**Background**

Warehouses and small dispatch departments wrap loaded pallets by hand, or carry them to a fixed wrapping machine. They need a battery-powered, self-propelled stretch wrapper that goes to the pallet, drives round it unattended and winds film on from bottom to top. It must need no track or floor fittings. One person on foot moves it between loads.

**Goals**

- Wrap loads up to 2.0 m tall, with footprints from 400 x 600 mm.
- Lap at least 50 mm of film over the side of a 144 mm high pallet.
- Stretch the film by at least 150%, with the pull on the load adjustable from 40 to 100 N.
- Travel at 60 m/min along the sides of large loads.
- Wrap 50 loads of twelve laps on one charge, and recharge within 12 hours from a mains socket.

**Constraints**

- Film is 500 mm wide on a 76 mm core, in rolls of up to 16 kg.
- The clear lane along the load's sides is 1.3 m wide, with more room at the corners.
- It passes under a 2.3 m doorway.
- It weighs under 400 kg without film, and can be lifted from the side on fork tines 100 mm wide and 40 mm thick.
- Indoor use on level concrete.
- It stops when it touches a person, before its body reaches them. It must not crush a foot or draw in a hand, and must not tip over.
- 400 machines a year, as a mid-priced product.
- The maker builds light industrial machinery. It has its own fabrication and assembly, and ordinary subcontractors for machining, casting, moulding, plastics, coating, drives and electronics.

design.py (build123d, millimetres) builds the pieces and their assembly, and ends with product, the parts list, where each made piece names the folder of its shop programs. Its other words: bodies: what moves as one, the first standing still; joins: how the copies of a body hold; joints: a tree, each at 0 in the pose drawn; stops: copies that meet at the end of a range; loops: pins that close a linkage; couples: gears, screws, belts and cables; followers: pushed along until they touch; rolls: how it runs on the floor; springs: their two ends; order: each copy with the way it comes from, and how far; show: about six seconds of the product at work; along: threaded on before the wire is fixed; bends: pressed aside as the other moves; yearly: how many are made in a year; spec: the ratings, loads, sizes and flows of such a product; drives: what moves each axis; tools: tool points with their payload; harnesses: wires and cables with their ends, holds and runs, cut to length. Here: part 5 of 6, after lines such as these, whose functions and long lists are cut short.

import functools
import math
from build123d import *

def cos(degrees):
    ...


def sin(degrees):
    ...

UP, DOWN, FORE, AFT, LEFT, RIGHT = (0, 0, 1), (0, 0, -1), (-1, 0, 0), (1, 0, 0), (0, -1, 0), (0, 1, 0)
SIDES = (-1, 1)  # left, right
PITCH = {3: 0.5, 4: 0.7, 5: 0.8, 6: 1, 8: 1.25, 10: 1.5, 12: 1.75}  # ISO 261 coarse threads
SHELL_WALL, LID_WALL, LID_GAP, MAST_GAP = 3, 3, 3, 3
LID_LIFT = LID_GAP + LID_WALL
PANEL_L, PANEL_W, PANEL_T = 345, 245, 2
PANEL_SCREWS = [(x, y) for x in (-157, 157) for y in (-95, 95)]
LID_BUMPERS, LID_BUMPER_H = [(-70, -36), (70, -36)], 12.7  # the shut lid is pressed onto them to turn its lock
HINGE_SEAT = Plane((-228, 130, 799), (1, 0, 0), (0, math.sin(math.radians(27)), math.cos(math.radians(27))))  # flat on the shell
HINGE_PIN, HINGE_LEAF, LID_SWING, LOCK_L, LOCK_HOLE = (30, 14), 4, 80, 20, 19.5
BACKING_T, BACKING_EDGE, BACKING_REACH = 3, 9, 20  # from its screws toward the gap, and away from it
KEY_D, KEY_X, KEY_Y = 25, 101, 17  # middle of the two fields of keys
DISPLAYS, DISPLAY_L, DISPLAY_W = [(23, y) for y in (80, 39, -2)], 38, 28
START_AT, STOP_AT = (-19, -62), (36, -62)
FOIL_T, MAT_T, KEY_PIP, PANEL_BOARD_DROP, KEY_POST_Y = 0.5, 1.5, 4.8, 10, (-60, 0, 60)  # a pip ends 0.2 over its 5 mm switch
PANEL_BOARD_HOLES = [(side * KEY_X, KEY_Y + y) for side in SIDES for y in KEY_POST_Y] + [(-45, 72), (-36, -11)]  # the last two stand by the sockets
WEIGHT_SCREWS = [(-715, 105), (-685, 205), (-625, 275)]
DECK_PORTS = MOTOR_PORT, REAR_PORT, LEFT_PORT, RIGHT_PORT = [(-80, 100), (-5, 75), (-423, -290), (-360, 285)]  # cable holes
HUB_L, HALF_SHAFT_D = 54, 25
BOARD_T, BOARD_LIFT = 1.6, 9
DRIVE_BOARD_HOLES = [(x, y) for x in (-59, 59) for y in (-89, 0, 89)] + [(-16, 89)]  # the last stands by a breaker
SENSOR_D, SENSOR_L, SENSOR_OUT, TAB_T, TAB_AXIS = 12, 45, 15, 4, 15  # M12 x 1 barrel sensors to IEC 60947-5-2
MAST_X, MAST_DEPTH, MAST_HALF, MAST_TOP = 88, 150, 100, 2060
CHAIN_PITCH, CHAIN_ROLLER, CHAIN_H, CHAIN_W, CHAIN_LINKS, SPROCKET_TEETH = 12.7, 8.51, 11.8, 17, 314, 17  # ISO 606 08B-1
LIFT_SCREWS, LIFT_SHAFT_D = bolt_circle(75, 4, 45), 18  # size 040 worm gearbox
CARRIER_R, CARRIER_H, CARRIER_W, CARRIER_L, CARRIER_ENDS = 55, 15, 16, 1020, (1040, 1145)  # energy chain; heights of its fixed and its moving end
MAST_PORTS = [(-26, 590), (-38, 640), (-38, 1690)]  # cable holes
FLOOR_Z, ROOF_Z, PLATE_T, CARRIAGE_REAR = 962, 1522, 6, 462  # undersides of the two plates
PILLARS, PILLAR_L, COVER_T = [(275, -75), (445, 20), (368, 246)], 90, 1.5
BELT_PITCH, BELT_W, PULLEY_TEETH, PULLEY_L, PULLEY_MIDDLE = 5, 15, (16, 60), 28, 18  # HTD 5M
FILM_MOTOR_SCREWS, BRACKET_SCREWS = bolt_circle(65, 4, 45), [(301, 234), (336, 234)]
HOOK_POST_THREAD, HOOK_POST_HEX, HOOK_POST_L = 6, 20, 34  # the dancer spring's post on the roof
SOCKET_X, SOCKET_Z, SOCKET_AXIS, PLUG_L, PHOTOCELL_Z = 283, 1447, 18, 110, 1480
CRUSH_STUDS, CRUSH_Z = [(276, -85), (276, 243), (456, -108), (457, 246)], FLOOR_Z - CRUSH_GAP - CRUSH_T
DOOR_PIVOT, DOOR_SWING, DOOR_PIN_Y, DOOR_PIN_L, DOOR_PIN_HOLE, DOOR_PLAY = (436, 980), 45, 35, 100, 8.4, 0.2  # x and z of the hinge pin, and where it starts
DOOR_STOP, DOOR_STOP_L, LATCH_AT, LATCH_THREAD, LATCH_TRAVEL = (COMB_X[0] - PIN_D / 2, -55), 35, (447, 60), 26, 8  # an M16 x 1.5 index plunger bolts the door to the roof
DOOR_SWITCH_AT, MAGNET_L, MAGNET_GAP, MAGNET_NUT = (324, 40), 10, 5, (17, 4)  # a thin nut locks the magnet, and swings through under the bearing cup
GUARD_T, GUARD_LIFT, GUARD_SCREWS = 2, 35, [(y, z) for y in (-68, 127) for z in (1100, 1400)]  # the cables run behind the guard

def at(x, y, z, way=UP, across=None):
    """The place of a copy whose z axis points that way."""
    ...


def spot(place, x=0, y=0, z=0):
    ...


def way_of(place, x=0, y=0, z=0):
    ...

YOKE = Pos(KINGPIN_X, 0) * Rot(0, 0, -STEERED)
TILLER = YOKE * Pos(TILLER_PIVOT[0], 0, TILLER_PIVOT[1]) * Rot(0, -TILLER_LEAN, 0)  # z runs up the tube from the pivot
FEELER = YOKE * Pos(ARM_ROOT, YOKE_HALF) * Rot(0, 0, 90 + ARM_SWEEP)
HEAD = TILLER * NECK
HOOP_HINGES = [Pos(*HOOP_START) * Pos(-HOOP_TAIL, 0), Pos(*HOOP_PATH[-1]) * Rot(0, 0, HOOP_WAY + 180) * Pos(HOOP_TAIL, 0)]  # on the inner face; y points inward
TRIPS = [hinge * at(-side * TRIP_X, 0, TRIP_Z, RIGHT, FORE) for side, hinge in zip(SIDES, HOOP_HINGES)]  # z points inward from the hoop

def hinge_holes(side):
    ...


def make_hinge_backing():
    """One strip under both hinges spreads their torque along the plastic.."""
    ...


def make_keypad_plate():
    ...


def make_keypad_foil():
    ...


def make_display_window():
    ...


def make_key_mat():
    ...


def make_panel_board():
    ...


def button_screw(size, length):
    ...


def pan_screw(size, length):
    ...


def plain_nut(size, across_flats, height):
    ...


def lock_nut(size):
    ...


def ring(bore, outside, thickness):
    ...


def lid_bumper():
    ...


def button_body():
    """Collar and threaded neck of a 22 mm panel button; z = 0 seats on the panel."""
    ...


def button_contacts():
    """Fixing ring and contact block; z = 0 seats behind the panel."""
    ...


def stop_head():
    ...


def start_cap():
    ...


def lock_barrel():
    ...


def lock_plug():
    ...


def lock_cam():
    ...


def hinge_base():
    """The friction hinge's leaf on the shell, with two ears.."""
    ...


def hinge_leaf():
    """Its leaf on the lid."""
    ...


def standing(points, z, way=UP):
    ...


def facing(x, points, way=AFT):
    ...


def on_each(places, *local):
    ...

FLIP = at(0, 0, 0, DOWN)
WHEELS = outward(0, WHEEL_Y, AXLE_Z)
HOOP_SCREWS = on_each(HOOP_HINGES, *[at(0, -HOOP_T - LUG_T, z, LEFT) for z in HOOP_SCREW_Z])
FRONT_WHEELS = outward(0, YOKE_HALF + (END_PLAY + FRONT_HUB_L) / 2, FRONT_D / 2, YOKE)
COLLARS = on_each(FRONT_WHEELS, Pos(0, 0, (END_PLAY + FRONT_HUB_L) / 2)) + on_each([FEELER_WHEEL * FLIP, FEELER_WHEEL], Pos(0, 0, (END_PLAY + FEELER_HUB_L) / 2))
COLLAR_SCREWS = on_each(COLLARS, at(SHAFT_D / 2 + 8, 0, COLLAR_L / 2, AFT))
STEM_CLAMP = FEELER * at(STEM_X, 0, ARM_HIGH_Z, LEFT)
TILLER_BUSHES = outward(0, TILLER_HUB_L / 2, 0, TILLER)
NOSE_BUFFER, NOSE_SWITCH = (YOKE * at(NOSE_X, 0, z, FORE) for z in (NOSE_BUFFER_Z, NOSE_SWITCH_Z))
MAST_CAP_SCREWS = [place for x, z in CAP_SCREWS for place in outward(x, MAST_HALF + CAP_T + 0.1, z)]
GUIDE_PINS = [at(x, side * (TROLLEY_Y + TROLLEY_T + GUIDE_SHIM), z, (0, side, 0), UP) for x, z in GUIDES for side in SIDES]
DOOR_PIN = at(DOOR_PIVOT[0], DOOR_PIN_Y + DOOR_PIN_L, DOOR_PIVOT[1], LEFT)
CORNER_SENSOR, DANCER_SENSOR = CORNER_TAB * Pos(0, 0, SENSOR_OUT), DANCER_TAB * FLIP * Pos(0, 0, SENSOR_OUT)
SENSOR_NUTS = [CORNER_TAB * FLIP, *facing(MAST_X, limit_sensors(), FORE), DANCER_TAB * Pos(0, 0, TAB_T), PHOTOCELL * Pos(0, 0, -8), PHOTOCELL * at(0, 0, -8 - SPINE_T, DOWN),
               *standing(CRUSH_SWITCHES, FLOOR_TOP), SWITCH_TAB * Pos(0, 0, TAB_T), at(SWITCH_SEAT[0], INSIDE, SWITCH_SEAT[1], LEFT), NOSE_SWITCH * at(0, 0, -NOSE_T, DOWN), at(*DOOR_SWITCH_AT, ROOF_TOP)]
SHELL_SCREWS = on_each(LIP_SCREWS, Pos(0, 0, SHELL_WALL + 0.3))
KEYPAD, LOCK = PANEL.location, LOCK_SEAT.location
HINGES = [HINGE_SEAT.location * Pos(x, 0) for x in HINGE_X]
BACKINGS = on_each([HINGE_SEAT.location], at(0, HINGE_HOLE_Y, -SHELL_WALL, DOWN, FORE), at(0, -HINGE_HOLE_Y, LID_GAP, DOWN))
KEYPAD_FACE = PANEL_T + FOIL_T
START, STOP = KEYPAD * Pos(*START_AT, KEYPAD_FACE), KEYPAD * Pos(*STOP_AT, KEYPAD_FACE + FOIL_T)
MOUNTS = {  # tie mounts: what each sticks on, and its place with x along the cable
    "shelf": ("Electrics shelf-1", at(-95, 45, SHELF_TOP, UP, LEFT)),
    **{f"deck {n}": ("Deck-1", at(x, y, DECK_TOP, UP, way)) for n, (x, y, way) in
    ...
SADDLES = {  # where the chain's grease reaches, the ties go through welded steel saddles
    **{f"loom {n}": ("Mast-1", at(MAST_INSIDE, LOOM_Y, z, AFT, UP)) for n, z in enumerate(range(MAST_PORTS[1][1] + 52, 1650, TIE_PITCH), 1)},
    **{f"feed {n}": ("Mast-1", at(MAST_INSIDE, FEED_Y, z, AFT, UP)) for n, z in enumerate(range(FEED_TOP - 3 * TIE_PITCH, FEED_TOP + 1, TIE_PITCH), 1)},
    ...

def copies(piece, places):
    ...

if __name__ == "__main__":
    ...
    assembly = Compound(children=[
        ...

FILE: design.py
        *copies(hinge_base(), HINGES),  # Hinge base
        *copies(hinge_leaf(), HINGES),  # Hinge leaf
        *copies(make_hinge_backing(), BACKINGS),  # Hinge backing
        *copies(button_screw(6, 20), on_each([HINGE_SEAT.location], *standing(hinge_holes(1), HINGE_LEAF))),  # Hinge base screw
        *copies(lock_nut(6), on_each([HINGE_SEAT.location], *standing(hinge_holes(1), -SHELL_WALL - BACKING_T, DOWN))),  # Hinge base nut
        *copies(button_screw(6, 20), on_each([HINGE_SEAT.location], *standing(hinge_holes(-1), LID_LIFT + HINGE_LEAF))),  # Hinge leaf screw
        *copies(lock_nut(6), on_each([HINGE_SEAT.location], *standing(hinge_holes(-1), LID_GAP - BACKING_T, DOWN))),  # Hinge leaf nut
        *copies(lid_bumper(), on_each([LOCK], *standing(LID_BUMPERS, -LID_WALL))),  # Lid bumper
        LOCK * lock_barrel(),  # Lock barrel-1
        LOCK * at(0, 0, -LID_WALL, DOWN) * plain_nut(19, 22, 3),  # Lock nut-1
        LOCK * lock_plug(),  # Lock plug-1
        LOCK * lock_cam(),  # Lock cam-1
        KEYPAD * make_keypad_plate(),  # Keypad plate-1
        KEYPAD * Pos(0, 0, PANEL_T) * make_keypad_foil(),  # Keypad foil-1
        *copies(make_display_window(), on_each([KEYPAD], *standing(DISPLAYS, 0))),  # Display window
        *copies(make_key_mat(), [KEYPAD * Pos(side * KEY_X, KEY_Y) for side in SIDES]),  # Key mat
        *copies(ring(3, 4.2, PANEL_T + PANEL_BOARD_DROP), on_each([KEYPAD], *standing(PANEL_BOARD_HOLES, PANEL_T, DOWN))),  # Panel board standoff
        KEYPAD * Pos(0, 0, -PANEL_BOARD_DROP - BOARD_T) * make_panel_board(),  # Panel board-1
        *copies(pan_screw(3, 6), on_each([KEYPAD], *standing(PANEL_BOARD_HOLES, -PANEL_BOARD_DROP - BOARD_T, DOWN))),  # Panel board screw
        *copies(button_screw(4, 12), on_each([KEYPAD], *standing(PANEL_SCREWS, KEYPAD_FACE))),  # Keypad screw
        *copies(lock_nut(4), on_each([KEYPAD], *standing(PANEL_SCREWS, -LID_WALL, DOWN))),  # Keypad nut
        START * button_body(),  # Start button-1
        START * start_cap(),  # Start cap-1
        KEYPAD * Pos(*START_AT) * button_contacts(),  # Start contacts-1
        STOP * FLIP * ring(22.3, 60, FOIL_T),  # Stop legend-1
        STOP * button_body(),  # Stop button-1
        STOP * stop_head(),  # Stop head-1
        KEYPAD * Pos(*STOP_AT) * button_contacts(),  # Stop contacts-1
    ])


# ---------------------------------------------------------------- Pieces
STEEL, TURNING_STEEL, ALUMINIUM, SHEET_ALUMINIUM, ACETAL = "mild steel S235", "free-cutting steel 11SMnPb30", "aluminium 6061-T6", "aluminium 5052-H32", "acetal (POM)"
STRONG_STEEL, GEAR_STEEL = "structural steel S355", "alloy steel 42CrMo4"
GREY, BLACK, ZINC = "#bfc2c5 paint", "#202124 paint", "zinc steel"


def made(material, finish, *names, folder=None):
    return {name: {"folder": folder or name.lower().replace(" ", "_"), "material": material, "finish": finish} for name in names}


def standard(size, *names):
    return {name: {"bought": size, **({} if "BEARING" in size else {"finish": ZINC})} for name in names}


def unit(sold_as, *parts):
    """A bought unit; each part is (name, material, finish, grams, its threads...)."""
    return {name: {"bought": sold_as, "material": material, "finish": finish, "grams": grams, **({"threads": threads} if threads else {})} for name, material, finish, grams, *threads in parts}


def male(size, start, end, pitch=None, centre=(0, 0)):
    return {"male": True, "d": size, "pitch": pitch or PITCH[size], "from": [*centre, start], "to": [*centre, end]}


def female(*thread, **more):
    return {**male(*thread, **more), "male": False}


SENSOR = ("brass", "nickel", 30, male(SENSOR_D, 0, 6 - SENSOR_L, 1))
BUTTON_NECK, BUTTON_RING = ("PA6", "black plastic", 15, male(22, 0, -20, 1)), ("PA6", "dark grey plastic", 25, female(22, 0, -18, 1))
PIECES = {
    **made(STEEL, GREY, "Deck", "Fork pocket", "Pocket filler", "Cross plate", "Left side plate", "Right side plate", "Chassis cheek", "Axle pad", "Back plate", "Gusset", "Battery tray", "Anchor post",
           "Upper left lug", "Right lug", "Lower left lug", "Bumper stop", "Spring tab", "Nose weight", "Yoke roof", "Yoke cheek", "Yoke nose", "Front axle",
           "Tiller hub", "Handle loop", "Mast", "Mast flange", "Mast foot", "Mast cap", "Chain fence"),
    **made(STRONG_STEEL, GREY, "Kingpin", "Steering post", "Tiller", "Tiller lever", "Lower feeler arm", "Feeler riser", "Upper feeler arm", "Closing strip"),
    **made(STEEL, BLACK, "Cowl", "Cowl floor", "Cowl roof", "Trolley side", "Trolley web", "Trolley bar", "Chain lug", "Carriage spine", "Carriage floor", "Head bar", "Carriage roof",
           "Carriage cover", "Motor bracket", "Dancer shaft", "Dancer arm", "Gear stud", "Roller door", "Lower door comb", "Upper door comb", "Door ear", "Door lug"),
    **made(STEEL, GREY, "Corner sensor tab", "Bumper switch tab", folder="sensor_tab"),
    **made(STEEL, BLACK, "Dancer sensor tab", folder="sensor_tab"),
    **made(STEEL, ZINC, "Clamp strip", "Bumper hinge", "Tension block", "Battery clamp", "Dancer cam", "Hinge backing"),
    **made(TURNING_STEEL, ZINC, "Steering boss", "Idler axle", "Dancer axle", "Pinch axle", "Roll spindle", "Eccentric bush"),
    **made(TURNING_STEEL, "blackened steel", "Collar", "Feeler stem", "Slow shaft", "Fast shaft"),
    **made(STEEL, "steel", "Kingpin spacer"),
    **made(GEAR_STEEL, "blackened steel", "Slow gear", "Idler gear", "Fast gear"),
    **made("spring steel", "steel", "Steering spring", "Dancer spring", "Bumper spring"),
    **made(ALUMINIUM, "aluminium", "Bearing cup", "Roller core", "Roller hub", "Idler tube", "Dancer tube", "Pinch tube", "Cone tube"),
    **made(SHEET_ALUMINIUM, "aluminium", "Electrics shelf", "Keypad plate"),
    **made(SHEET_ALUMINIUM, BLACK, "Crush plate", "Roller guard"),
    **made(ACETAL, "white plastic", "Guide roller"),
    **made(ACETAL, "black plastic", "Lower cone", "Upper cone"),
    **made("PA12", "#a9acb0 paint", "Head top", "Head bottom"),
    **made("TPU", "#c9bd2c plastic", "Roller cover", "Pinch sleeve"),
    **made("spring steel", BLACK, "Bumper hoop"),
    **made("ABS", "#1f4796 plastic", "Shell"),
    **made("ABS", "#b4b6b8 paint", "Lid"),
    **made("PC", "#3d4a66 plastic", "Keypad foil"),
    **made("acrylic", "#8e1420 plastic", "Display window"),
    **made("silicone", "#c9cbcf rubber", "Key mat"),
    **made("FR4", "green plastic", "Drive board", "Panel board"),

    # Screws, rods and plain nuts without a lock nut are set with medium thread locker
    **standard("ISO4762 M4x10", "Cowl screw"), **standard("ISO4762 M5x10", "Charger screw", "Unit screw", "Main switch screw", "Main fuse screw"),
    **standard("ISO4762 M5x12", "Film motor screw"), **standard("ISO4762 M6x10", "Shelf screw"), **standard("ISO4762 M6x12", "Bracket screw"), **standard("ISO4762 M6x14", "Gearmotor screw"),
    **standard("ISO4762 M6x50", "Weight screw"), **standard("ISO4762 M8x16", "Boss screw", "Carriage screw"), **standard("ISO4762 M8x20", "Axle screw", "Roof screw"),
    **standard("ISO7380 M4x6", "Energy chain screw"), **standard("ISO7380 M4x8", "Strip screw"), **standard("ISO7380 M4x10", "Mast cap screw"), **standard("ISO7380 M4x12", "Keypad screw"),
    **standard("ISO7380 M5x10", "End screw", "Cover screw", "Guard screw"), **standard("ISO7380 M5x12", "Cup screw"), **standard("ISO7380 M5x16", "Hoop screw"), **standard("ISO7380 M6x12", "Shell screw"),
    **standard("ISO7380 M6x16", "Idler screw"), **standard("ISO7380 M6x20", "Hinge base screw", "Hinge leaf screw"), **standard("ISO7380 M10x20", "Spindle screw"),
    **standard("ISO10642 M5x12", "Lug screw", "Pinch screw"), **standard("ISO10642 M6x16", "Dancer screw"),
    **standard("ISO7045 M3x6", "Drive board screw", "Panel board screw"), **standard("TAPPING 3.5x16", "Head screw"),
    **standard("ISO4026 M4x5", "Pulley screw"), **standard("ISO4026 M6x8", "Collar screw"), **standard("ISO4026 M6x12", "Sprocket screw"),
    **standard("ISO4017 M5x35", "Trip screw"), **standard("ISO4017 M8x50", "Tension screw"), **standard("ROD M8x250", "Battery rod"),
    **standard("ISO4017 M10x20", "Mast bolt"), **standard("ISO4017 M10x25", "Stem clamp bolt"), **standard("ISO4017 M12x65", "Idler bolt"),
    **standard("ISO10511 M4", "Keypad nut", "Crush plate nut"), **standard("ISO7040 M5", "Trip nut"), **standard("ISO7040 M6", "Hinge base nut", "Hinge leaf nut", "Anchor nut", "Tail nut", "Door pivot nut"), **standard("ISO7040 M8", "Battery nut"),
    **standard("ISO7040 M12", "Wheel nut", "Tiller pivot nut", "Idler nut"), **standard("ISO10511 M20x1.5", "Kingpin nut"),
    **standard("ISO4032 M4", "Energy chain nut"), **standard("ISO4032 M6", "Tiller buffer nut"), **standard("ISO4032 M8", "Deck nut"), **standard("ISO4032 M10", "Weld nut"),
    **standard("ISO4035 M10", "Jam nut"), **standard("ISO4035 M12x1", "Sensor nut"), **standard("ISO4035 M16x1.5", "Latch nut"),
    **standard("ISO7089 M6", "Shell washer", "Bracket washer"), **standard("ISO7089 M8", "Anchor washer"), **standard("ISO7089 M10", "Mast washer"), **standard("ISO7089 M12", "Idler washer"),
    **standard("CLINCH M4", "Cowl nut"), **standard("CLINCH M5", "Unit nut", "Lug nut"), **standard("STUD M4x30", "Crush plate stud"),
    **standard("ISO2338 8x26", "Dancer stop pin"), **standard("ISO2338 8x35", "Door stop pin"), **standard("STANDOFF M3x12", "Drive board standoff", "Panel board standoff"),
    **standard("BEARING 6205", "Kingpin bearing outer ring", "Kingpin bearing inner ring"), **standard("BEARING 6203", "Roller bearing outer ring", "Roller bearing inner ring"),
    **standard("BEARING 6000", "Pinch bearing outer ring", "Pinch bearing inner ring", "Idler bearing outer ring", "Idler bearing inner ring"),

    **unit("hexagon bolt M12 x 100, ISO 4014, 8.8", ("Tiller pivot bolt", "steel", ZINC, 103, male(12, -70, -100))),
    **unit("low-head cap screw M8 x 35, DIN 7984, 8.8", ("Guide roller screw", "steel", ZINC, 16, male(8, -13, -35))),
    **unit("low-head shoulder screw 8 x 80, M6, 12.9", ("Anchor screw", "steel", "blackened steel", 36, male(6, 0, -8))),
    **unit("weld stud M4 x 6, ISO 13918", ("Energy chain stud", "steel", "steel", 0.6, male(4, 0.6, 6))),
    **unit("self-adhesive rubber bumper 16 x 12.7", ("Lid bumper", "rubber EPDM", "black rubber", 2.5)),
    **unit("shoulder screw 6 x 4, M5, 12.9", ("Hoop pivot screw", "steel", "blackened steel", 4, male(5, 0, -7))),
    **unit("shoulder screw 8 x 100, M6, ISO 7379, 12.9", ("Door pivot screw", "steel", "blackened steel", 46, male(6, 0, -10))),
    **unit("low-head shoulder screw 8 x 10, M6, 12.9", ("Damper screw", "steel", "blackened steel", 9, male(6, 0, -9))),
    **unit("low-head shoulder screw 8 x 40, M6, 12.9", ("Tail screw", "steel", "blackened steel", 21, male(6, 0, -10))),
    **unit("spacer 8.2 x 12 x 26", ("Anchor spacer", "steel", ZINC, 12)),
    **unit("spacer 8.2 x 12 x 10", ("Tail spacer", "steel", ZINC, 5)),
    **unit("spacer 4.2 x 6 x 18", ("Hanger sleeve", "brass", "nickel", 2)),
    **unit("large washer M4, ISO 7093", ("Hanger washer", "steel", ZINC, 0.8)),
    **unit("shim washer 8.2 x 20, chosen from 0.5 to 2 thick", ("Guide shim", "stainless steel", "steel", 2)),
    **unit("spring pin 6 x 60, ISO 8752", ("Hub pin", "spring steel", "blackened steel", 8)),
    **unit("spacer 18.2 x 24 x 20", ("Hub spacer", "steel", ZINC, 30)),
    **unit("spacer 17.2 x 24 x 11", ("Gear spacer", "steel", ZINC, 19)),
    **unit("large washer M12, ISO 7093", ("Wheel washer", "steel", ZINC, 22)),
    **unit("large washer M10, ISO 7093", ("Spindle washer", "steel", ZINC, 12)),
    **unit("body washer 5.3 x 20 x 1.5", ("End washer", "steel", ZINC, 3)),
    **unit("parallel key 5 x 5 x 12, DIN 6885 A", ("Slow key", "steel", "steel", 2)),
    **unit("parallel key 5 x 5 x 40, DIN 6885 A", ("Fast key", "steel", "steel", 8)),
    **unit("spring pin 4 x 30, ISO 8752", ("Cam pin", "spring steel", "blackened steel", 2)),
    **unit("grooved pin with neck 8 x 25, DIN 1469", ("Cam hook pin", "steel", ZINC, 9)),
    **unit("hexagon post with neck for a tension spring, M6 x 34, 8.8", ("Roof hook pin", "steel", ZINC, 20, male(HOOK_POST_THREAD, 0, -PLATE_T))),
    **unit("flanged bush 12 x 14 x 7, steel with PTFE lining", ("Tiller bush", "steel", "steel", 3)),
    **unit("flanged bush 12 x 14 x 7, polymer", ("Dancer bush", "acetal (POM)", "dark grey plastic", 1)),
    **unit("rubber buffer 25 x 15, M6 stud", ("Buffer", "rubber NR", "black rubber", 14, male(6, 0, -6))),
    **unit("domed polyurethane buffer 20 x 20, stud M6 x 18", ("Tiller buffer", "TPU", "black rubber", 11, male(6, 0, -18))),
    **unit("rubber grommet 20 x 28, for 6 mm", ("Deck grommet", "rubber EPDM", "black rubber", 4)),
    **unit("oil-proof rubber grommet 10 x 16, for 6 mm", ("Roof grommet", "rubber NBR", "black rubber", 2)),
    **unit("oil-proof rubber grommet 20 x 28, for 4 mm", ("Mast grommet", "rubber NBR", "black rubber", 4)),
    **unit("push-on terminal boot for an M8 battery pole and 16 mm2 cable", ("Pole boot", "rubber EPDM", "black rubber", 4)),
    **unit("push-on terminal boot for an M6 stud and 16 mm2 cable", ("Stud boot", "rubber EPDM", "black rubber", 3)),
    **unit("soft cable bushing for round tube, 12 mm hole, 3 mm wall", ("Tiller grommet", "rubber EPDM", "black rubber", 1)),
    **unit("self-adhesive cable tie mount 20 x 20", ("Tie mount", "PA6", "black plastic", 1)),
    **unit("weld-on cable tie saddle 20 x 20", ("Tie saddle", "mild steel", GREY, 5)),
    **unit("hexagon standoff M5 x 90, male and female", ("Cover pillar", "steel", ZINC, 60, male(5, 0, -PLATE_T), female(5, PILLAR_L, PILLAR_L - 12))),
    **unit("hexagon standoff M5 x 35, male and female", ("Guard pillar", "steel", ZINC, 23, male(5, 0, -PLATE_T), female(5, GUARD_LIFT, GUARD_LIFT - 12))),
    **unit("round tube plug 30", ("Tiller plug", "LDPE", "black plastic", 4)),
    **unit("tube plug 35 x 35", ("Tube plug", "LDPE", "black plastic", 8)),
    **unit("index plunger M16x1.5, pin 8, travel 8, no rest position", ("Door latch", "steel", ZINC, 35, male(16, -1, -LATCH_THREAD, 1.5)), ("Door knob", "steel and PA6", "black plastic", 35)),

    **unit("coded actuator magnet M12 x 1 x 10 for a safety switch, with its lock nut", ("Door magnet", "brass and NdFeB", "nickel", 8, male(SENSOR_D, 0, MAGNET_L, 1)),
           ("Magnet nut", "brass", "nickel", 4, female(SENSOR_D, 0, MAGNET_NUT[1], 1))),
    **unit("gas spring 8/18 with eyes, 500 N, stroke 80, 245 long, damped as it extends", ("Gas spring", "steel", BLACK, 115), ("Gas spring rod", "steel", "blackened steel", 58)),
    **unit("hydraulic damper 6/15 with eyes and separator piston, 130 N at 100 mm/s both ways, stroke 130, 330 long", ("Steering damper", "steel", BLACK, 105), ("Steering damper rod", "steel", "chrome", 45)),

    **unit("transaxle with DC motor 24 V 500 W, winding thermostat, 30:1 gearbox with differential and 5 N m spring brake", ("Transaxle", "aluminium and steel", "dark grey paint", 17000),
           ("Half shaft", "steel", "steel", 1300, male(12, HUB_L - 1, HUB_L + 36))),
    **unit("drive wheel 260 x 70, solid rubber, keyed 25 mm hub", ("Drive wheel", "steel", "#dcdcd8 paint", 4200), ("Drive tyre", "rubber", "#3a3a3c rubber", 1300)),
    **unit("wheel 180 x 45, solid rubber, 20 mm roller bearing", ("Front wheel", "aluminium", "aluminium", 950), ("Front tyre", "rubber", "#2c2c2e rubber", 430)),
    **unit("pneumatic wheel 3.00-4, 20 mm roller bearing", ("Feeler wheel", "PP", "#c8c8c6 plastic", 260), ("Feeler tyre", "rubber", "#2c2c2e rubber", 950)),
    **unit("worm gear motor 24 V 150 W, 150:1, 19 rpm, 35 N m, self-locking, with Hall encoder",
           ("Lift gearmotor", "aluminium and steel", "grey paint", 5600, *[female(6, 0, -12, centre=hole) for hole in LIFT_SCREWS]), ("Lift shaft", "steel", "steel", 200)),
    **unit("sprocket 08B-1, 17 teeth, keyed 18 mm bore", ("Drive sprocket", "steel C45", "steel", 380, {**female(6, 0, 0), "from": [0, 22.5, -15], "to": [0, 9, -15]})),
    **unit("idler sprocket 08B-1, 17 teeth, with sealed ball bearing", ("Idler sprocket", "steel C45", "steel", 200), ("Idler sprocket race", "steel", "steel", 20)),
    **unit(f"roller chain 08B-1, simplex, {CHAIN_LINKS} pitches", ("Lift chain", "steel", "grey steel", 2720)),
    **unit("connecting link 08B-1 with extended pins and spring clip", ("Connecting link", "steel", "grey steel", 10), ("Link clip", "spring steel", "blackened steel", 1)),
    **unit("DC motor 24 V 200 W 1500 rpm, IEC 56 B14, with 6.3 mm tabs", ("Film motor", "steel", BLACK, 3300, *[female(5, 0, 10, centre=hole) for hole in FILM_MOTOR_SCREWS]), ("Film motor shaft", "steel", "steel", 40)),
    **unit("timing pulley HTD 5M, 16 teeth, for 15 mm", ("Motor pulley", "aluminium", "aluminium", 30, {**female(4, 0, 0), "from": [0, -12, PULLEY_MIDDLE], "to": [0, -4.5, PULLEY_MIDDLE]})),
    **unit("timing pulley HTD 5M, 60 teeth, for 15 mm", ("Roller pulley", "aluminium", "aluminium", 380)),
    **unit("timing belt HTD 5M, 15 wide, endless, 400 long", ("Film belt", "rubber", "black rubber", 22)),

    **unit("AGM battery 12 V 105 Ah, group 31, M8 terminals", ("Battery", "lead in ABS", "dark grey plastic", 31500)),
    **unit("battery charger 230 V to 24 V 12 A, sealed, with C14 inlet and drive inhibit", ("Charger", "aluminium", "aluminium", 1600)),
    **unit("traction controller 24 V for a permanent-magnet motor, 70 A for 10 s, then folding back to 26 A, with thermostat input, ramps, reverse speed limit and brake output",
           ("Traction controller", "aluminium and ABS", "black plastic", 450)),
    **unit("rotary battery isolator switch 100 A 48 V", ("Main switch", "PA6-GF30", "red plastic", 160)),
    **unit("DC contactor 80 A, 24 V coil", ("Contactor", "PA6-GF30", "black plastic", 350)),
    **unit("bolt-down fuse 60 A 58 V in its holder", ("Main fuse", "PA6-GF30", "black plastic", 90)),
    **unit("bolt-down fuse 40 A 58 V in its holder", ("Traction fuse", "PA6-GF30", "black plastic", 90)),
    **unit("bolt-down fuse 20 A 58 V in its holder", ("Board fuse", "PA6-GF30", "black plastic", 90)),
    **unit("sealed safety plunger switch M12, 2 NC with positive opening at 1 mm, stroke 12 mm, 3 N, 24 V 1 A, M8 plug", ("Bumper switch", *SENSOR)),
    **unit("coded magnetic safety switch M12, 2 NO, on at 6 mm, 24 V 0.25 A, with leads", ("Door switch", *SENSOR)),
    **unit("sealed switch M12 with long sprung plunger, 1 NO closing at 1 mm, stroke 12 mm, 3 N, 24 V 1 A, M8 plug", ("Tiller switch", *SENSOR), ("Tiller switch plunger", "stainless steel", "steel", 7)),
    **unit("inductive sensor M12, 4 mm, PNP normally open, 24 V, M8 plug", ("Corner sensor", *SENSOR)),
    **unit("flush inductive sensor M12, extended range 4 mm, PNP normally closed, 24 V, M8 plug", ("Limit sensor", *SENSOR)),
    **unit("sprung plunger switch M12, 1 NC with positive opening at 1 mm, stroke 12 mm, 3 N, 24 V 1 A, M8 plug", ("Crush switch", *SENSOR), ("Crush switch plunger", "stainless steel", "steel", 5)),
    **unit("analogue inductive sensor M12, 0 to 6 mm, 0 to 10 V, M8 plug", ("Dancer sensor", *SENSOR)),
    **unit("diffuse photocell M12, 1 m, PNP, 24 V, M8 plug", ("Photocell", *SENSOR)),
    **unit("flashing LED lamp 24 V 2 W, red, M16 stem", ("Warning lamp", "PC-ABS", "black plastic", 45, male(16, 0, -7, 1.5)), ("Lamp lens", "PC", "#b3121b plastic", 20)),
    **unit("angled panel socket M23, 9 poles, M16 stem", ("Carriage socket", "zinc", "blackened steel", 85, male(16, 0, -8, 1.5), {**male(23, 0, 0, 1), "from": [0, -14, SOCKET_AXIS], "to": [0, -26, SOCKET_AXIS]})),
    **unit("cable plug M23, 9 poles, with bend guard", ("Carriage plug", "zinc and TPU", "black plastic", 110, female(23, 0, 12, 1))),
    **unit("push button 16 mm, 1 NO, 24 V, IP65", ("Travel button", "PA6", "black plastic", 8, male(16, 0, -14, 1)), ("Travel button nut", "brass", "nickel", 3, female(16, 0, 3, 1))),
    **unit("push button 22 mm, green, 1 NO", ("Start button", *BUTTON_NECK), ("Start cap", "PC", "#1f9a58 plastic", 3), ("Start contacts", *BUTTON_RING)),
    **unit("latching mushroom button 22 mm for emergency stop, 1 NC, 24 V 3 A", ("Stop button", *BUTTON_NECK), ("Stop head", "PC", "#c81e1e plastic", 14), ("Stop contacts", *BUTTON_RING)),
    **unit("yellow backing disc 60 mm for a stop button", ("Stop legend", "PVC", "#e8c31c plastic", 2)),
    **unit("torque hinge 62 x 70, 3 N m, for M6, with stop", ("Hinge base", "zinc", BLACK, 75), ("Hinge leaf", "zinc", BLACK, 70)),
    **unit("cam lock 19 x 20, cam 30", ("Lock barrel", "zinc", "chrome", 21, male(19, 0, -LOCK_L, 1)), ("Lock nut", "steel", ZINC, 3, female(19, 0, 3, 1)),
           ("Lock plug", "zinc", "blackened steel", 18), ("Lock cam", "steel", ZINC, 8)),
    "Wave washer": {"bought": "wave washer 33 x 39 x 0.4 for a 6203 bearing, 3.5 high when free", "material": "spring steel", "finish": "blackened steel", "grams": 1.1, "flexible": True},
    "Energy chain": {"bought": f"one-piece energy chain 12 x 13 inside, R{CARRIER_R}, {CARRIER_L} long", "material": "PA6", "finish": "black plastic", "grams": 90, "flexible": True},
    "Film roll": {"bought": "machine stretch film 500 mm, 23 um, on a 76 mm core", "material": "LDPE", "finish": "#e9e9ec plastic", "grams": 16000, "prop": True},
}


# ---------------------------------------------------------------- Order of assembly
def numbered(name, *numbers):
    return [f"{name}-{n}" for n in numbers]


def first(name, count):
    return numbered(name, *range(1, count + 1))


def put(what, way=UP, travel=60, frame=Pos()):
    """One step; the way that the copies come from is given in that frame."""
    return {"put": [what] if isinstance(what, str) else what, "from": way_of(frame, *way), "travel": travel}


def fit(name, places, travel=60, start=1):
    """A step for each copy, which comes in along its own axis."""
    return [put(f"{name}-{n}", UP, travel, place) for n, place in enumerate(places, start)]


def aside(name, *steps):
    return {"group": name, "steps": list(steps)}


def led(what, *moves):
    return {"put": [what], "path": [list(move) for move in moves]}


def hook(spring):
    return put(spring, UP, 60)


TIE_POINTS = {name: (f"{piece}-{n}", host, place) for piece, points in (("Tie mount", MOUNTS), ("Tie saddle", SADDLES)) for n, (name, (host, place)) in enumerate(points.items(), 1)}


def stick(*hosts):
    return [put(copy, UP, 10, place) for copy, host, place in TIE_POINTS.values() if host in hosts]


def mounts_on(*hosts):
    return [copy for copy, host, _ in TIE_POINTS.values() if host in hosts]


def cup_steps(numbers, way):
    return [put(numbered("Bearing cup", *numbers), way, 30), put(numbered("Cup screw", *[3 * n - k for n in numbers for k in range(3)]), tuple(-Vector(way)))]


def bearing(name, n):
    return [f"{name} bearing outer ring-{n}", f"{name} bearing inner ring-{n}"]


def roller_steps(n, shaft):
    """The bearings are pressed on by their inner rings at the bench."""
    low, high = 2 * n - 1, 2 * n
    return [aside(f"stretch roller {n}", put(f"Roller core-{n}"), put(f"Roller hub-{low}", DOWN), put(f"Roller hub-{high}"), put(shaft, UP, 620), put(numbered("Hub pin", low, high), LEFT, 70),
                  put(f"Roller cover-{n}", UP, 620), put(bearing("Roller", low), DOWN, 30), put(f"Hub spacer-{n}", UP, 100), put(bearing("Roller", high), UP, 80), put(f"Gear spacer-{n}")),
            put(f"@stretch roller {n}", UP, 620)]


def idler_group(n, tube, axle):
    return aside(f"idler {n}", put(tube), put(bearing("Idler", 2 * n - 1), DOWN, 20), put(bearing("Idler", 2 * n), UP, 20), put(axle, UP, 600))


def pinch_steps(n, *sleeve):
    low, high = 2 * n - 1, 2 * n
    return [aside(f"pinch roller {n}", put(f"Pinch tube-{n}"), *[put(copy, UP, 540) for copy in sleeve], put(bearing("Pinch", low), DOWN, 20), put(bearing("Pinch", high), UP, 20), put(f"Pinch axle-{n}", UP, 540)),
            put(f"@pinch roller {n}", FORE), put(f"Pinch screw-{low}", DOWN, 20), put(f"Pinch screw-{high}", UP, 20)]


CHASSIS_STEPS = [
    put("Deck-1"), put("Fork pocket-1", DOWN), aside("rear pocket", put("Fork pocket-2"), put("Pocket filler-1")), put("@rear pocket", DOWN), put("Cross plate-1", DOWN), put(first("Chassis cheek", 2), DOWN, 260), put(first("Axle pad", 2), DOWN),
    put("Left side plate-1", LEFT), put("Right side plate-1", RIGHT), put("Upper left lug-1", FORE, 100), put(first("Right lug", 2), RIGHT), put("Spring tab-2", UP, 30), put("Bumper stop-2", DOWN, 130), put("Corner sensor tab-1", DOWN),
    put("Back plate-1"), put(first("Gusset", 2), UP, 300), put(first("Battery tray", 2)), put(first("Deck nut", 2)), put(first("Anchor post", 2)),
    put(first("Nose weight", 2), DOWN), put(numbered("Nose weight", 3, 4), DOWN), put(first("Weight screw", 2 * len(WEIGHT_SCREWS)), DOWN),
    put(first("Deck grommet", len(DECK_PORTS)), UP, 20),
    *stick("Deck-1", "Back plate-1", "Cross plate-1", "Left side plate-1", "Right side plate-1"),
    put("Corner sensor-1", DOWN, 30, CORNER_SENSOR), put("Sensor nut-1", UP, 40, SENSOR_NUTS[0]),
    put(["Transaxle-1", *first("Half shaft", 2)], DOWN, 220), put(first("Axle screw", 4), DOWN),
    *[put([f"Drive wheel-{n}", f"Drive tyre-{n}"], UP, 120, place) for n, place in enumerate(WHEELS, 1)], *fit("Wheel washer", WHEELS), *fit("Wheel nut", WHEELS)]

STEERING_STEPS = [
    aside("boss", put("Steering boss-1"), put(bearing("Kingpin", 1), DOWN, 30), put("Kingpin spacer-1", UP, 80), put(bearing("Kingpin", 2), UP, 30)), put("@boss", DOWN, 100), put(first("Boss screw", 4)),
    aside("yoke", put("Yoke roof-1"), put(first("Yoke cheek", 2), DOWN), put("Kingpin-1"), put("Steering post-1"), put("Front axle-1", LEFT, 200, YOKE), put("Yoke nose-1", UP, 70),
          put("Lower feeler arm-1", AFT, 60, FEELER), put("Feeler riser-1"), put("Upper feeler arm-1"), put("Weld nut-1", UP, 30, STEM_CLAMP), put("Tube plug-1", AFT, 30, FEELER), *stick("Yoke cheek-2"),
          put(["Tiller switch-1", "Tiller switch plunger-1"], DOWN, 30, NOSE_SWITCH), put("Sensor nut-11", DOWN, 45, NOSE_SWITCH),
          aside("tiller buffer", put("Tiller buffer-1"), put("Tiller buffer nut-1", DOWN, 20, NOSE_BUFFER)), put("@tiller buffer", UP, 20, NOSE_BUFFER),
          put(["Gas spring-1", "Gas spring rod-1"], DOWN), put(first("Anchor spacer", 2), DOWN), put("Anchor washer-1", LEFT, 20, YOKE), put("Anchor screw-1", LEFT, 95, YOKE), put("Anchor nut-1", RIGHT, 20, YOKE),
          *[put([f"Front wheel-{n}", f"Front tyre-{n}"], UP, 100, place) for n, place in enumerate(FRONT_WHEELS, 1)], *fit("Collar", COLLARS[:2]), *fit("Collar screw", COLLAR_SCREWS[:2], 20)),
    put("@yoke", DOWN, 350), put("Kingpin nut-1"), hook("Steering spring-1"), put(["Steering damper-1", "Steering damper rod-1"]), put(first("Damper screw", 2), UP, 30),
    aside("feeler", put("Feeler stem-1"), put("Collar-3", DOWN), *fit("Collar screw", COLLAR_SCREWS[2:3], 20, 3), put(["Feeler wheel-1", "Feeler tyre-1"], UP, 300), put("Collar-4", UP, 220),
          *fit("Collar screw", COLLAR_SCREWS[3:], 20, 4)),
    put("@feeler", DOWN, 200), aside("stem clamp", put("Stem clamp bolt-1"), put("Jam nut-1", DOWN, 30, STEM_CLAMP)), put("@stem clamp", UP, 30, STEM_CLAMP)]

BUMPER_STEPS = [
    aside("lower lug", put("Lower left lug-1"), put(["Spring tab-1", "Bumper switch tab-1", "Bumper stop-1"]), put(first("Lug nut", 2), RIGHT, 15), put("Bumper switch-1", RIGHT, 30), put("Sensor nut-9", RIGHT, 40)),
    put("@lower lug", DOWN), put(first("Lug screw", 2), LEFT),
    aside("bumper", put("Bumper hoop-1"), *[put(f"{name}-{n}", way, 40, hinge) for n, hinge in enumerate(HOOP_HINGES, 1) for name, way in (("Bumper hinge", RIGHT), ("Clamp strip", LEFT))],
          *fit("Hoop screw", HOOP_SCREWS, 30)),
    led("@bumper", (-45, 0, 0), (0, 8, 0), (-600, 0, 0)), put(numbered("Hoop pivot screw", 1, 3), DOWN), led("Hoop pivot screw-2", (0, 0, 45), (0, 40, 0), (-300, 0, 0)), put("Hoop pivot screw-4"),
    led("Bumper spring-1", (0, 0, 40), (0, 60, 0), (0, 0, -120)), led("Bumper spring-2", (0, 0, 81), (0, 80, 0)), led("Trip screw-1", (0, 60, 0), (0, 0, -80)), led("Trip nut-2", (0, 0, 40), (-90, 0, 0), (0, 0, -120)),
    led("Trip nut-1", (0, -13, 0), (90, 0, 0), (0, 0, -80)), put("Trip screw-2", DOWN, 50, TRIPS[1]), put("Bumper switch-2", LEFT, 40), put("Sensor nut-10", LEFT, 35)]

MAST_STEPS = [
    aside("mast", put("Mast-1"), put("Mast flange-1", FORE), put("Mast foot-1", DOWN), put("Energy chain stud-1", AFT, 160), *stick("Mast-1"), put(first("Chain fence", 2), AFT, 160),
          put(numbered("Buffer", 1, 3), UP, 20), *fit("Mast grommet", facing(MAST_X, MAST_PORTS, FORE), 30),
          put(first("Limit sensor", 2), FORE), put(numbered("Sensor nut", 2, 3), FORE),
          put("Tension block-1", AFT, 160), put("Tension screw-1", DOWN), put("Idler washer-1", FORE), put("Idler bolt-1", FORE, 80),
          put(["Idler sprocket-1", "Idler sprocket race-1"], AFT, 160), put("Idler nut-1", AFT, 160),
          aside("trolley", put("Trolley web-1"), put("Trolley side-1", LEFT), put("Trolley side-2", RIGHT), put(first("Trolley bar", 2), AFT), put(first("Chain lug", 2), UP, 200),
                *stick("Trolley web-1", "Trolley bar-2"), *fit("Guide shim", GUIDE_PINS), *fit("Guide roller", GUIDE_PINS), *fit("Eccentric bush", GUIDE_PINS),
                *fit("Guide roller screw", GUIDE_PINS)),
          put("@trolley", UP, 1150), {"put": ["Energy chain-1"], "in_place": "threaded"}, put("Energy chain screw-1", FORE, 30), put("Energy chain nut-1", AFT, 30),
          put(["Warning lamp-1", "Lamp lens-1"], FORE),
          put(["Lift gearmotor-1", "Lift shaft-1"], FORE), put(first("Gearmotor screw", 4), AFT, 170), put("Drive sprocket-1", AFT, 160), put("Sprocket screw-1", UP, 80),
          {"put": ["Lift chain-1"], "in_place": "threaded"}, led("Connecting link-1", (40, 0, 0), (0, 0, 250), (150, 0, 0)),
          led("Link clip-1", (-4, 0, 0), (0, -30, 0), (0, 0, 250), (200, 0, 0)),
          aside("cowl", put("Cowl-1"), aside("cowl floor", put("Cowl floor-1"), put(first("Cowl nut", 2), FORE, 10)), put("@cowl floor", AFT, 130),
                aside("cowl roof", put("Cowl roof-1"), put(numbered("Cowl nut", 3, 4), FORE, 10)), put("@cowl roof", AFT, 130)),
          put("@cowl", FORE, 130), put(first("Cowl screw", 4), AFT, 170),
          put("Closing strip-1", UP, 2030), aside("cap", put("Mast cap-1"), put(numbered("Buffer", 2, 4), DOWN)), put("@cap"), *fit("Mast cap screw", MAST_CAP_SCREWS), put(first("Strip screw", 4), AFT)),
    put("@mast", AFT, 150), put(first("Mast washer", 6), AFT), put(first("Mast bolt", 6), AFT)]

ELECTRICS_STEPS = [
    aside("shelf", put("Electrics shelf-1"), put(first("Drive board standoff", len(DRIVE_BOARD_HOLES)) + first("Unit nut", 8), DOWN), put(["Traction controller-1", "Contactor-1", "Traction fuse-1", "Board fuse-1"]), put(first("Unit screw", 8), UP, 90),
          put("Drive board-1"), put(first("Drive board screw", len(DRIVE_BOARD_HOLES))), *stick("Electrics shelf-1")),
    put("@shelf", UP, 300), put(first("Shelf screw", 4)), put("Charger-1"), put(first("Charger screw", 4), UP, 80),
    put("Battery-1", UP, 300), put("Battery-2", UP, 300), put(first("Battery rod", 2), UP, 270), put("Battery clamp-1"),
    put(["Main switch-1", "Main fuse-1"]), put(first("Main switch screw", 2) + first("Main fuse screw", 2)), put(first("Battery nut", 2)), put(first("Pole boot", 4) + first("Stud boot", 4), UP, 30)]

COVER_STEPS = [
    aside("shell", put("Shell-1"),
          aside("lid", put("Lid-1"), put(["Lock barrel-1", "Lock plug-1"], UP, 40, LOCK), put("Lock nut-1", DOWN, 40, LOCK),
                aside("keypad", put("Keypad plate-1"), put(first("Panel board standoff", len(PANEL_BOARD_HOLES)), UP, 20, KEYPAD), put("Keypad foil-1", UP, 20, KEYPAD), put(first("Display window", 3), DOWN, 20, KEYPAD),
                      put("Stop legend-1", UP, 20, KEYPAD), put(["Start button-1", "Start cap-1"], UP, 40, KEYPAD), put(["Stop button-1", "Stop head-1"], UP, 40, KEYPAD),
                      put(["Start contacts-1", "Stop contacts-1"], DOWN, 40, KEYPAD), put(first("Key mat", 2), DOWN, 30, KEYPAD), put("Panel board-1", DOWN, 60, KEYPAD),
                      put(first("Panel board screw", len(PANEL_BOARD_HOLES)), DOWN, 20, KEYPAD)),
                put("@keypad", UP, 80, KEYPAD), put(first("Keypad screw", 4), UP, 30, KEYPAD), put(first("Keypad nut", 4), DOWN, 30, KEYPAD),
                *[put([f"Hinge base-{n}", f"Hinge leaf-{n}"], UP, 30, HINGES[0]) for n in (1, 2)], put(first("Hinge leaf screw", 4), UP, 30, HINGES[0]),
                put("Hinge backing-2", DOWN, 30, HINGES[0]), *stick("Hinge backing-2"), put(first("Hinge leaf nut", 4), DOWN, 30, HINGES[0]), put(first("Lid bumper", 2), DOWN, 20, LOCK)),
          put("@lid", (0, -0.26, 0.97), 300), put(first("Hinge base screw", 4), UP, 30, HINGES[0]), put("Hinge backing-1", DOWN, 30, HINGES[0]), *stick("Hinge backing-1"),
          put(first("Hinge base nut", 4), DOWN, 30, HINGES[0]), put("Lock cam-1", DOWN, 20, LOCK)),
    led("@shell", (0, 0, 400), (-400, 0, 0)), *fit("Shell washer", SHELL_SCREWS), *fit("Shell screw", SHELL_SCREWS)]

TILLER_STEPS = [
    aside("tiller", put("Tiller-1"), put("Tiller hub-1", LEFT, 60, TILLER), *fit("Tiller lever", TILLER_BUSHES, 20), put("Handle loop-1", LEFT, 30, HEAD), put("Handle loop-2", RIGHT, 30, HEAD),
          put("Tiller plug-1", DOWN, 20, TILLER), put("Tiller grommet-1", RIGHT, 20, TILLER), *fit("Tiller bush", TILLER_BUSHES, 20),
          aside("head", put("Head top-1"), put(first("Travel button", 2), AFT, 30, HEAD), put(first("Travel button nut", 2), FORE, 20, HEAD)),
          put("@head", UP, 60, HEAD), put("Head bottom-1", DOWN, 60, HEAD), put(first("Head screw", 2), DOWN, 60, HEAD)),
    put("@tiller", FORE, 150, YOKE), put("Tiller pivot bolt-1", LEFT, 110, YOKE), put("Tiller pivot nut-1", RIGHT, 40, YOKE),
    put(first("Tail spacer", 2), FORE, 40, YOKE), put("Tail screw-1", LEFT, 70, YOKE), put("Tail nut-1", RIGHT, 40, YOKE)]

CARRIAGE_STEPS = [
    aside("carriage frame", put("Carriage spine-1"), put("Carriage floor-1", DOWN), put("Head bar-1"), put(first("Door lug", 2)), *cup_steps((1, 3), UP), put("Dancer bush-1", UP, 20),
          put("Carriage socket-1", LEFT), put("Photocell-1", RIGHT), put("Sensor nut-5", RIGHT), put("Sensor nut-6", LEFT),
          *[put([f"Crush switch-{n}", f"Crush switch plunger-{n}"]) for n in (1, 2)], put(numbered("Sensor nut", 7, 8)), put(first("Guard pillar", 4), AFT, 20), *stick("Carriage floor-1"),
          *[led(copy, (35, 0, 0), (0, 0, 600)) for copy in mounts_on("Carriage spine-1")]),
    put("@carriage frame", AFT), put(first("Carriage screw", 4), AFT), *roller_steps(1, "Slow shaft-1"), *roller_steps(2, "Fast shaft-1"),
    idler_group(1, "Idler tube-1", "Idler axle-1"), put("@idler 1", UP, 620), put("Idler screw-1", DOWN),
    aside("dancer", put("Dancer shaft-1"), put("Dancer arm-1", DOWN), put("Dancer arm-2"), idler_group(2, "Dancer tube-1", "Dancer axle-1"), put("@idler 2", AFT),
          put("Dancer screw-1", DOWN), put("Dancer screw-2")),
    put("@dancer", UP, 620),
    aside("roof", put("Carriage roof-1"), put("Dancer sensor tab-1"), put("Gear stud-1"), *cup_steps((2, 4), DOWN), put("Dancer bush-2", DOWN, 20), put(["Roof hook pin-1", "Door stop pin-1", *first("Dancer stop pin", 2)]),
          put("Roof grommet-1", UP, 20), put("Dancer sensor-1", LEFT, 30), put("Sensor nut-4", LEFT, 35), *stick("Carriage roof-1"),
          put("Door switch-1"), put("Sensor nut-12")),
    put(first("Wave washer", 2)), put("@roof", UP, 100), put(first("Roof screw", 3)), put("Idler screw-2"),
    put("Dancer cam-1"), put("Cam pin-1", AFT), put("Cam hook pin-1"), hook("Dancer spring-1"),
    put(["Slow key-1", "Fast key-1"], AFT, 20), put("Slow gear-1"), put("Fast gear-1"), aside("idler gear", put("Idler gear-1"), put(bearing("Roller", 5), DOWN, 20)), put("@idler gear"),
    put("End washer-3", UP, 20), put("End screw-3", UP, 30), put("Roller pulley-1"), put(first("End washer", 2), UP, 20), put(first("End screw", 2), UP, 30),
    aside("film drive", put("Motor bracket-1"), put(["Film motor-1", "Film motor shaft-1"]), put(first("Film motor screw", 4), DOWN), put("Motor pulley-1", DOWN), put("Pulley screw-1", RIGHT, 12)),
    put("@film drive", UP, 100), {"put": ["Film belt-1"], "in_place": "wound"},  # the endless belt is slipped over both pulleys while the bracket is loose
    put(first("Bracket washer", 2), UP, 20), put(first("Bracket screw", 2), UP, 30),
    put(first("Cover pillar", 3), UP, 20), put("Carriage cover-1", UP, 270), put(first("Cover screw", 3), UP, 20), put("Carriage plug-1", DOWN, 30),
    put("Roll spindle-1"), put("Spindle screw-1", DOWN), aside("roll holder", put("Cone tube-1"), put("Lower cone-1", DOWN), put("Upper cone-1")), put("@roll holder", UP, 450),
    put("Spindle washer-1"), put("Spindle screw-2"), aside("crush plate", put("Crush plate-1"), put(first("Crush plate stud", 4), DOWN, 40), put(first("Hanger sleeve", 4))),
    put("@crush plate", DOWN), *[led(f"{name}-{n}", (0, 0, 20), (35, 0, 0), (0, math.copysign(90, y), 0)) for name in ("Hanger washer", "Crush plate nut") for n, (_, y) in enumerate(CRUSH_STUDS, 1)],
    put("Roller guard-1", RIGHT, 360), put(first("Guard screw", 4), AFT, 170),
    aside("door", put("Roller door-1"), put("Lower door comb-1", DOWN), put("Upper door comb-1"), put(first("Door ear", 2), AFT), *pinch_steps(1, "Pinch sleeve-1"), *pinch_steps(2), *pinch_steps(3),
          put("Door magnet-1", UP, 20), put("Magnet nut-1", UP, 20)),
    {**put("@door", (sin(DOOR_SWING), 0, cos(DOOR_SWING)), 180), "turn": {"at": spot(DOOR_PIN), "axis": list(RIGHT), "angle": DOOR_SWING}},
    put("Door pivot screw-1", LEFT, 110), led("Door pivot nut-1", (0, 11, 0), (60, 0, 0)), put("Latch nut-1", AFT, 40), put(["Door latch-1", "Door knob-1"], DOWN, 40),
    put("Film roll-1", UP, 450)]

ORDER = CHASSIS_STEPS + STEERING_STEPS + BUMPER_STEPS + MAST_STEPS + ELECTRICS_STEPS + CARRIAGE_STEPS + COVER_STEPS + TILLER_STEPS


# ---------------------------------------------------------------- Bodies, joins and joints
def fitted(steps):
    return [copy for step in steps for copy in (fitted(step["steps"]) if "group" in step else step["put"])]


def of(*names):
    """These copies, and all copies of these pieces."""
    return [copy for name in names for copy in sorted(fitted(ORDER)) if name in (copy, copy.rsplit("-", 1)[0])]


def joined(how, base, *names):
    return [[copy, base, how] for copy in of(*names)]


def paired(how, firsts, seconds):
    return [[a, b, how] for a, b in zip(firsts, seconds)]


def hinge(name, on, place, axis=UP, **more):
    """A hinge that moves the body of the same name about an axis of that place."""
    return {"name": name, "type": "hinge", "on": on, "moves": name, "at": spot(place), "axis": way_of(place, *axis), **more}


def slide(name, on, moves, place, travel, **more):
    return {**hinge(name, on, place, **more), "type": "slide", "moves": moves, "range": travel}


HANDS = list(enumerate(("left", "right"), 1))
ROLLER_ENDS = ("Roller hub", "Hub pin", "Roller bearing inner ring")
BODIES = {
    "chassis": ["Deck-1"],
    **{f"{hand} drive wheel": [f"{name}-{n}" for name in ("Half shaft", "Drive wheel", "Drive tyre", "Wheel washer", "Wheel nut")] for n, hand in HANDS},
    "steering": of("Kingpin", "Kingpin spacer", "Kingpin nut", "Kingpin bearing inner ring", "Yoke roof", "Yoke cheek", "Yoke nose", "Steering post", "Front axle", "Collar-1", "Collar-2", "Collar screw-1",
                   "Collar screw-2", "Lower feeler arm", "Feeler riser", "Upper feeler arm", "Tube plug", "Weld nut", "Jam nut", "Stem clamp bolt", "Tiller pivot bolt", "Tiller pivot nut",
                   "Tiller buffer", "Tiller buffer nut", "Tiller switch", "Sensor nut-11", "Anchor screw", "Anchor washer", "Anchor nut", "Anchor spacer", "Damper screw-2", *mounts_on("Yoke cheek-2")),
    "steering damper": of("Steering damper"),
    "steering damper rod": of("Steering damper rod"),
    **{f"{hand} front wheel": [f"Front wheel-{n}", f"Front tyre-{n}"] for n, hand in HANDS},
    "feeler stem": of("Feeler stem", "Collar-3", "Collar-4", "Collar screw-3", "Collar screw-4"),
    "feeler wheel": of("Feeler wheel", "Feeler tyre"),
    "tiller": of("Tiller", "Tiller plug", "Tiller grommet", "Tiller hub", "Tiller lever", "Tail screw", "Tail nut", "Tail spacer", "Tiller bush", "Handle loop", "Head top", "Head bottom", "Head screw", "Travel button", "Travel button nut"),
    "tiller switch": of("Tiller switch plunger"),
    "gas spring": of("Gas spring"),
    "gas spring rod": of("Gas spring rod"),
    "lift sprocket": of("Lift shaft", "Drive sprocket", "Sprocket screw"),
    "chain idler": of("Idler sprocket"),
    "carriage": of("Trolley side", "Trolley web", "Trolley bar", "Chain lug", "Connecting link", "Link clip", "Energy chain screw-1", "Guide roller screw", "Carriage spine", "Carriage floor", "Head bar", "Carriage screw",
                   "Carriage roof", "Dancer sensor tab", "Roof screw", "Bearing cup", "Cup screw", *first("Roller bearing outer ring", 4), "Motor bracket", "Bracket washer", "Bracket screw", "Film motor",
                   "Film motor screw", "Film belt", "Idler axle", "Idler screw", "Dancer bush", "Roof hook pin", "Dancer stop pin", "Dancer spring", "Dancer sensor", "Photocell", "Sensor nut-4",
                   "Sensor nut-5", "Sensor nut-6", "Sensor nut-7", "Sensor nut-8", "Crush switch", "Carriage socket", "Carriage plug", "Roof grommet", "Cover pillar", "Carriage cover", "Cover screw", "Roll spindle", "Spindle washer", "Spindle screw",
                   "Guide shim", "Eccentric bush", "Wave washer", "Guard pillar", "Roller guard", "Guard screw", "Door lug", "Door pivot screw", "Door pivot nut", "Door stop pin", "Door switch", "Sensor nut-12",
                   "Gear stud", "Roller bearing inner ring-5", "End washer-3", "End screw-3", *first("Idler bearing inner ring", 2),
                   *mounts_on("Trolley web-1", "Trolley bar-2", "Carriage spine-1", "Carriage floor-1", "Carriage roof-1")),
    "crush plate": of("Crush plate", "Crush plate stud", "Hanger sleeve", "Hanger washer", "Crush plate nut"),
    **{f"{hand} crush switch": [f"Crush switch plunger-{n}"] for n, hand in HANDS},
    "roller door": of("Roller door", "Lower door comb", "Upper door comb", "Door ear", "Pinch axle", "Pinch bearing inner ring", "Pinch screw", "Door magnet", "Magnet nut", "Door latch", "Latch nut"),
    "door latch": of("Door knob"),
    **{f"pinch roller {n}": of(f"Pinch tube-{n}", f"Pinch sleeve-{n}", *numbered("Pinch bearing outer ring", 2 * n - 1, 2 * n)) for n in (1, 2, 3)},
    **{f"guide roller {n}": [f"Guide roller-{n}"] for n in range(1, len(GUIDE_PINS) + 1)},
    "film motor": of("Film motor shaft", "Motor pulley", "Pulley screw"),
    "slow roller": of("Roller core-1", "Roller cover-1", "Slow shaft", "Slow key", "Slow gear", "Hub spacer-1", "Gear spacer-1", "End washer-1", "End screw-1",
                      *[f"{name}-{n}" for name in ROLLER_ENDS for n in (1, 2)]),
    "fast roller": of("Roller core-2", "Roller cover-2", "Fast shaft", "Fast key", "Fast gear", "Roller pulley", "Hub spacer-2", "Gear spacer-2", "End washer-2", "End screw-2",
                      *[f"{name}-{n}" for name in ROLLER_ENDS for n in (3, 4)]),
    "idler gear": of("Idler gear", "Roller bearing outer ring-5"),
    "film idler": of("Idler tube", *first("Idler bearing outer ring", 2)),
    "dancer": of("Dancer shaft", "Dancer arm", "Dancer axle", "Dancer screw", "Dancer cam", "Cam pin", "Cam hook pin", *numbered("Idler bearing inner ring", 3, 4)),
    "dancer roller": of("Dancer tube", *numbered("Idler bearing outer ring", 3, 4)),
    "film roll": of("Cone tube", "Lower cone", "Upper cone", "Film roll"),
    "lid": of("Lid", "Hinge leaf", "Hinge leaf screw", "Hinge leaf nut", "Hinge backing-2", "Lid bumper", "Lock barrel", "Lock nut", "Keypad plate", "Keypad foil", "Display window", "Key mat", "Panel board standoff", "Panel board",
              "Panel board screw", "Keypad screw", "Keypad nut", "Start button", "Start cap", "Start contacts", "Stop legend", "Stop button", "Stop head", "Stop contacts", *mounts_on("Hinge backing-2")),
    "lock": of("Lock plug", "Lock cam"),
}
JOINS = [
    *joined("weld", "Deck-1", "Fork pocket", "Cross plate", "Chassis cheek", "Back plate", "Gusset", "Battery tray", "Deck nut", "Anchor post"), *joined("weld", "Fork pocket-1", "Corner sensor tab"), *joined("weld", "Fork pocket-2", "Pocket filler"),
    *joined("weld", "Left side plate-1", "Fork pocket", "Cross plate", "Upper left lug"), *joined("weld", "Right side plate-1", "Fork pocket", "Cross plate", "Right lug"),
    *joined("weld", "Cross plate-1", "Chassis cheek"), *joined("weld", "Back plate-1", "Gusset"), *paired("weld", of("Axle pad"), of("Chassis cheek")),
    *joined("weld", "Lower left lug-1", "Spring tab-1", "Bumper switch tab", "Bumper stop-1"), *joined("press", "Lower left lug-1", "Lug nut"),
    *joined("weld", "Right lug-1", "Spring tab-2"), *joined("weld", "Bumper stop-2", "Right lug"),
    *joined("weld", "Yoke roof-1", "Yoke cheek", "Yoke nose", "Kingpin", "Steering post"),
    *joined("weld", "Yoke cheek-1", "Front axle", "Yoke nose"),  # the axle is welded between the cheeks, clear of the wheels
    *joined("weld", "Yoke cheek-2", "Front axle", "Yoke nose", "Lower feeler arm"), *joined("weld", "Feeler riser-1", "Lower feeler arm", "Upper feeler arm"),
    *joined("weld", "Upper feeler arm-1", "Weld nut"), *joined("press", "Upper feeler arm-1", "Tube plug"),
    *joined("press", "Steering boss-1", "Kingpin bearing outer ring"),
    *joined("weld", "Tiller-1", "Tiller hub", "Handle loop"), *joined("weld", "Tiller hub-1", "Tiller lever"), *joined("press", "Tiller hub-1", "Tiller bush"), *joined("press", "Tiller-1", "Tiller plug"),
    *joined("clamp", "Tiller-1", "Head top", "Head bottom"),
    *joined("weld", "Mast-1", "Mast flange", "Mast foot", "Chain fence", "Energy chain stud"), *joined("weld", "Cowl-1", "Cowl floor", "Cowl roof"),
    *paired("press", of("Cowl nut"), [end for end in of("Cowl floor", "Cowl roof") for _ in SIDES]), *joined("press", "Crush plate-1", "Crush plate stud"),
    *joined("weld", "Trolley side-1", "Trolley web", "Trolley bar"), *joined("weld", "Trolley side-2", "Trolley web", "Trolley bar", "Chain lug"),
    *joined("weld", "Carriage spine-1", "Carriage floor", "Head bar"), *joined("weld", "Carriage floor-1", "Door lug"), *joined("weld", "Carriage roof-1", "Dancer sensor tab", "Gear stud"),
    *joined("weld", "Roller door-1", "Lower door comb", "Upper door comb", "Door ear"), *joined("weld", "Lower door comb-1", "Door ear"), *joined("glue", "Pinch tube-1", "Pinch sleeve"),
    *[join for how, rings, seats in (("press", "outer", "Pinch tube"), ("glue", "inner", "Pinch axle")) for join in paired(how, of(f"Pinch bearing {rings} ring"), [seat for seat in of(seats) for _ in SIDES])],
    *joined("press", "Idler gear-1", "Roller bearing outer ring-5"),
    *[join for how, name in zip(("glue", "press", "press"), ROLLER_ENDS) for join in paired(how, of(name), [shaft for shaft in of("Slow shaft", "Fast shaft") for _ in SIDES])],
    *paired("glue", of("Roller hub"), [core for core in of("Roller core") for _ in SIDES]),
    *paired("glue", of("Roller cover"), of("Roller core")),
    *paired("press", of("Idler bearing outer ring"), [tube for tube in of("Idler tube", "Dancer tube") for _ in SIDES]),
    *paired("glue", of("Idler bearing inner ring"), [axle for axle in of("Idler axle", "Dancer axle") for _ in SIDES]), *joined("press", "Cone tube-1", "Lower cone", "Upper cone"),
    *joined("weld", "Dancer shaft-1", "Dancer arm"), *joined("press", "Dancer shaft-1", "Cam pin"), *joined("press", "Dancer cam-1", "Cam pin", "Cam hook pin"),
    *joined("press", "Carriage floor-1", "Dancer bush-1"), *joined("press", "Carriage roof-1", "Dancer bush-2", "Dancer stop pin", "Door stop pin"), *joined("rests", "Lower cone-1", "Film roll"),
    *paired("rests", of("Battery"), of("Battery tray")), *joined("press", "Electrics shelf-1", "Drive board standoff", "Unit nut"), *joined("press", "Keypad plate-1", "Panel board standoff"),
    *paired("press", of("Pole boot", "Stud boot"), [host for host in of("Battery", "Main switch", "Main fuse") for _ in SIDES]),
    *joined("glue", "Keypad plate-1", "Keypad foil"), *joined("glue", "Keypad foil-1", "Display window"), *joined("glue", "Lid-1", "Lid bumper"),
    *[[copy, host, "weld" if name in SADDLES else "glue"] for name, (copy, host, _) in TIE_POINTS.items()],
]
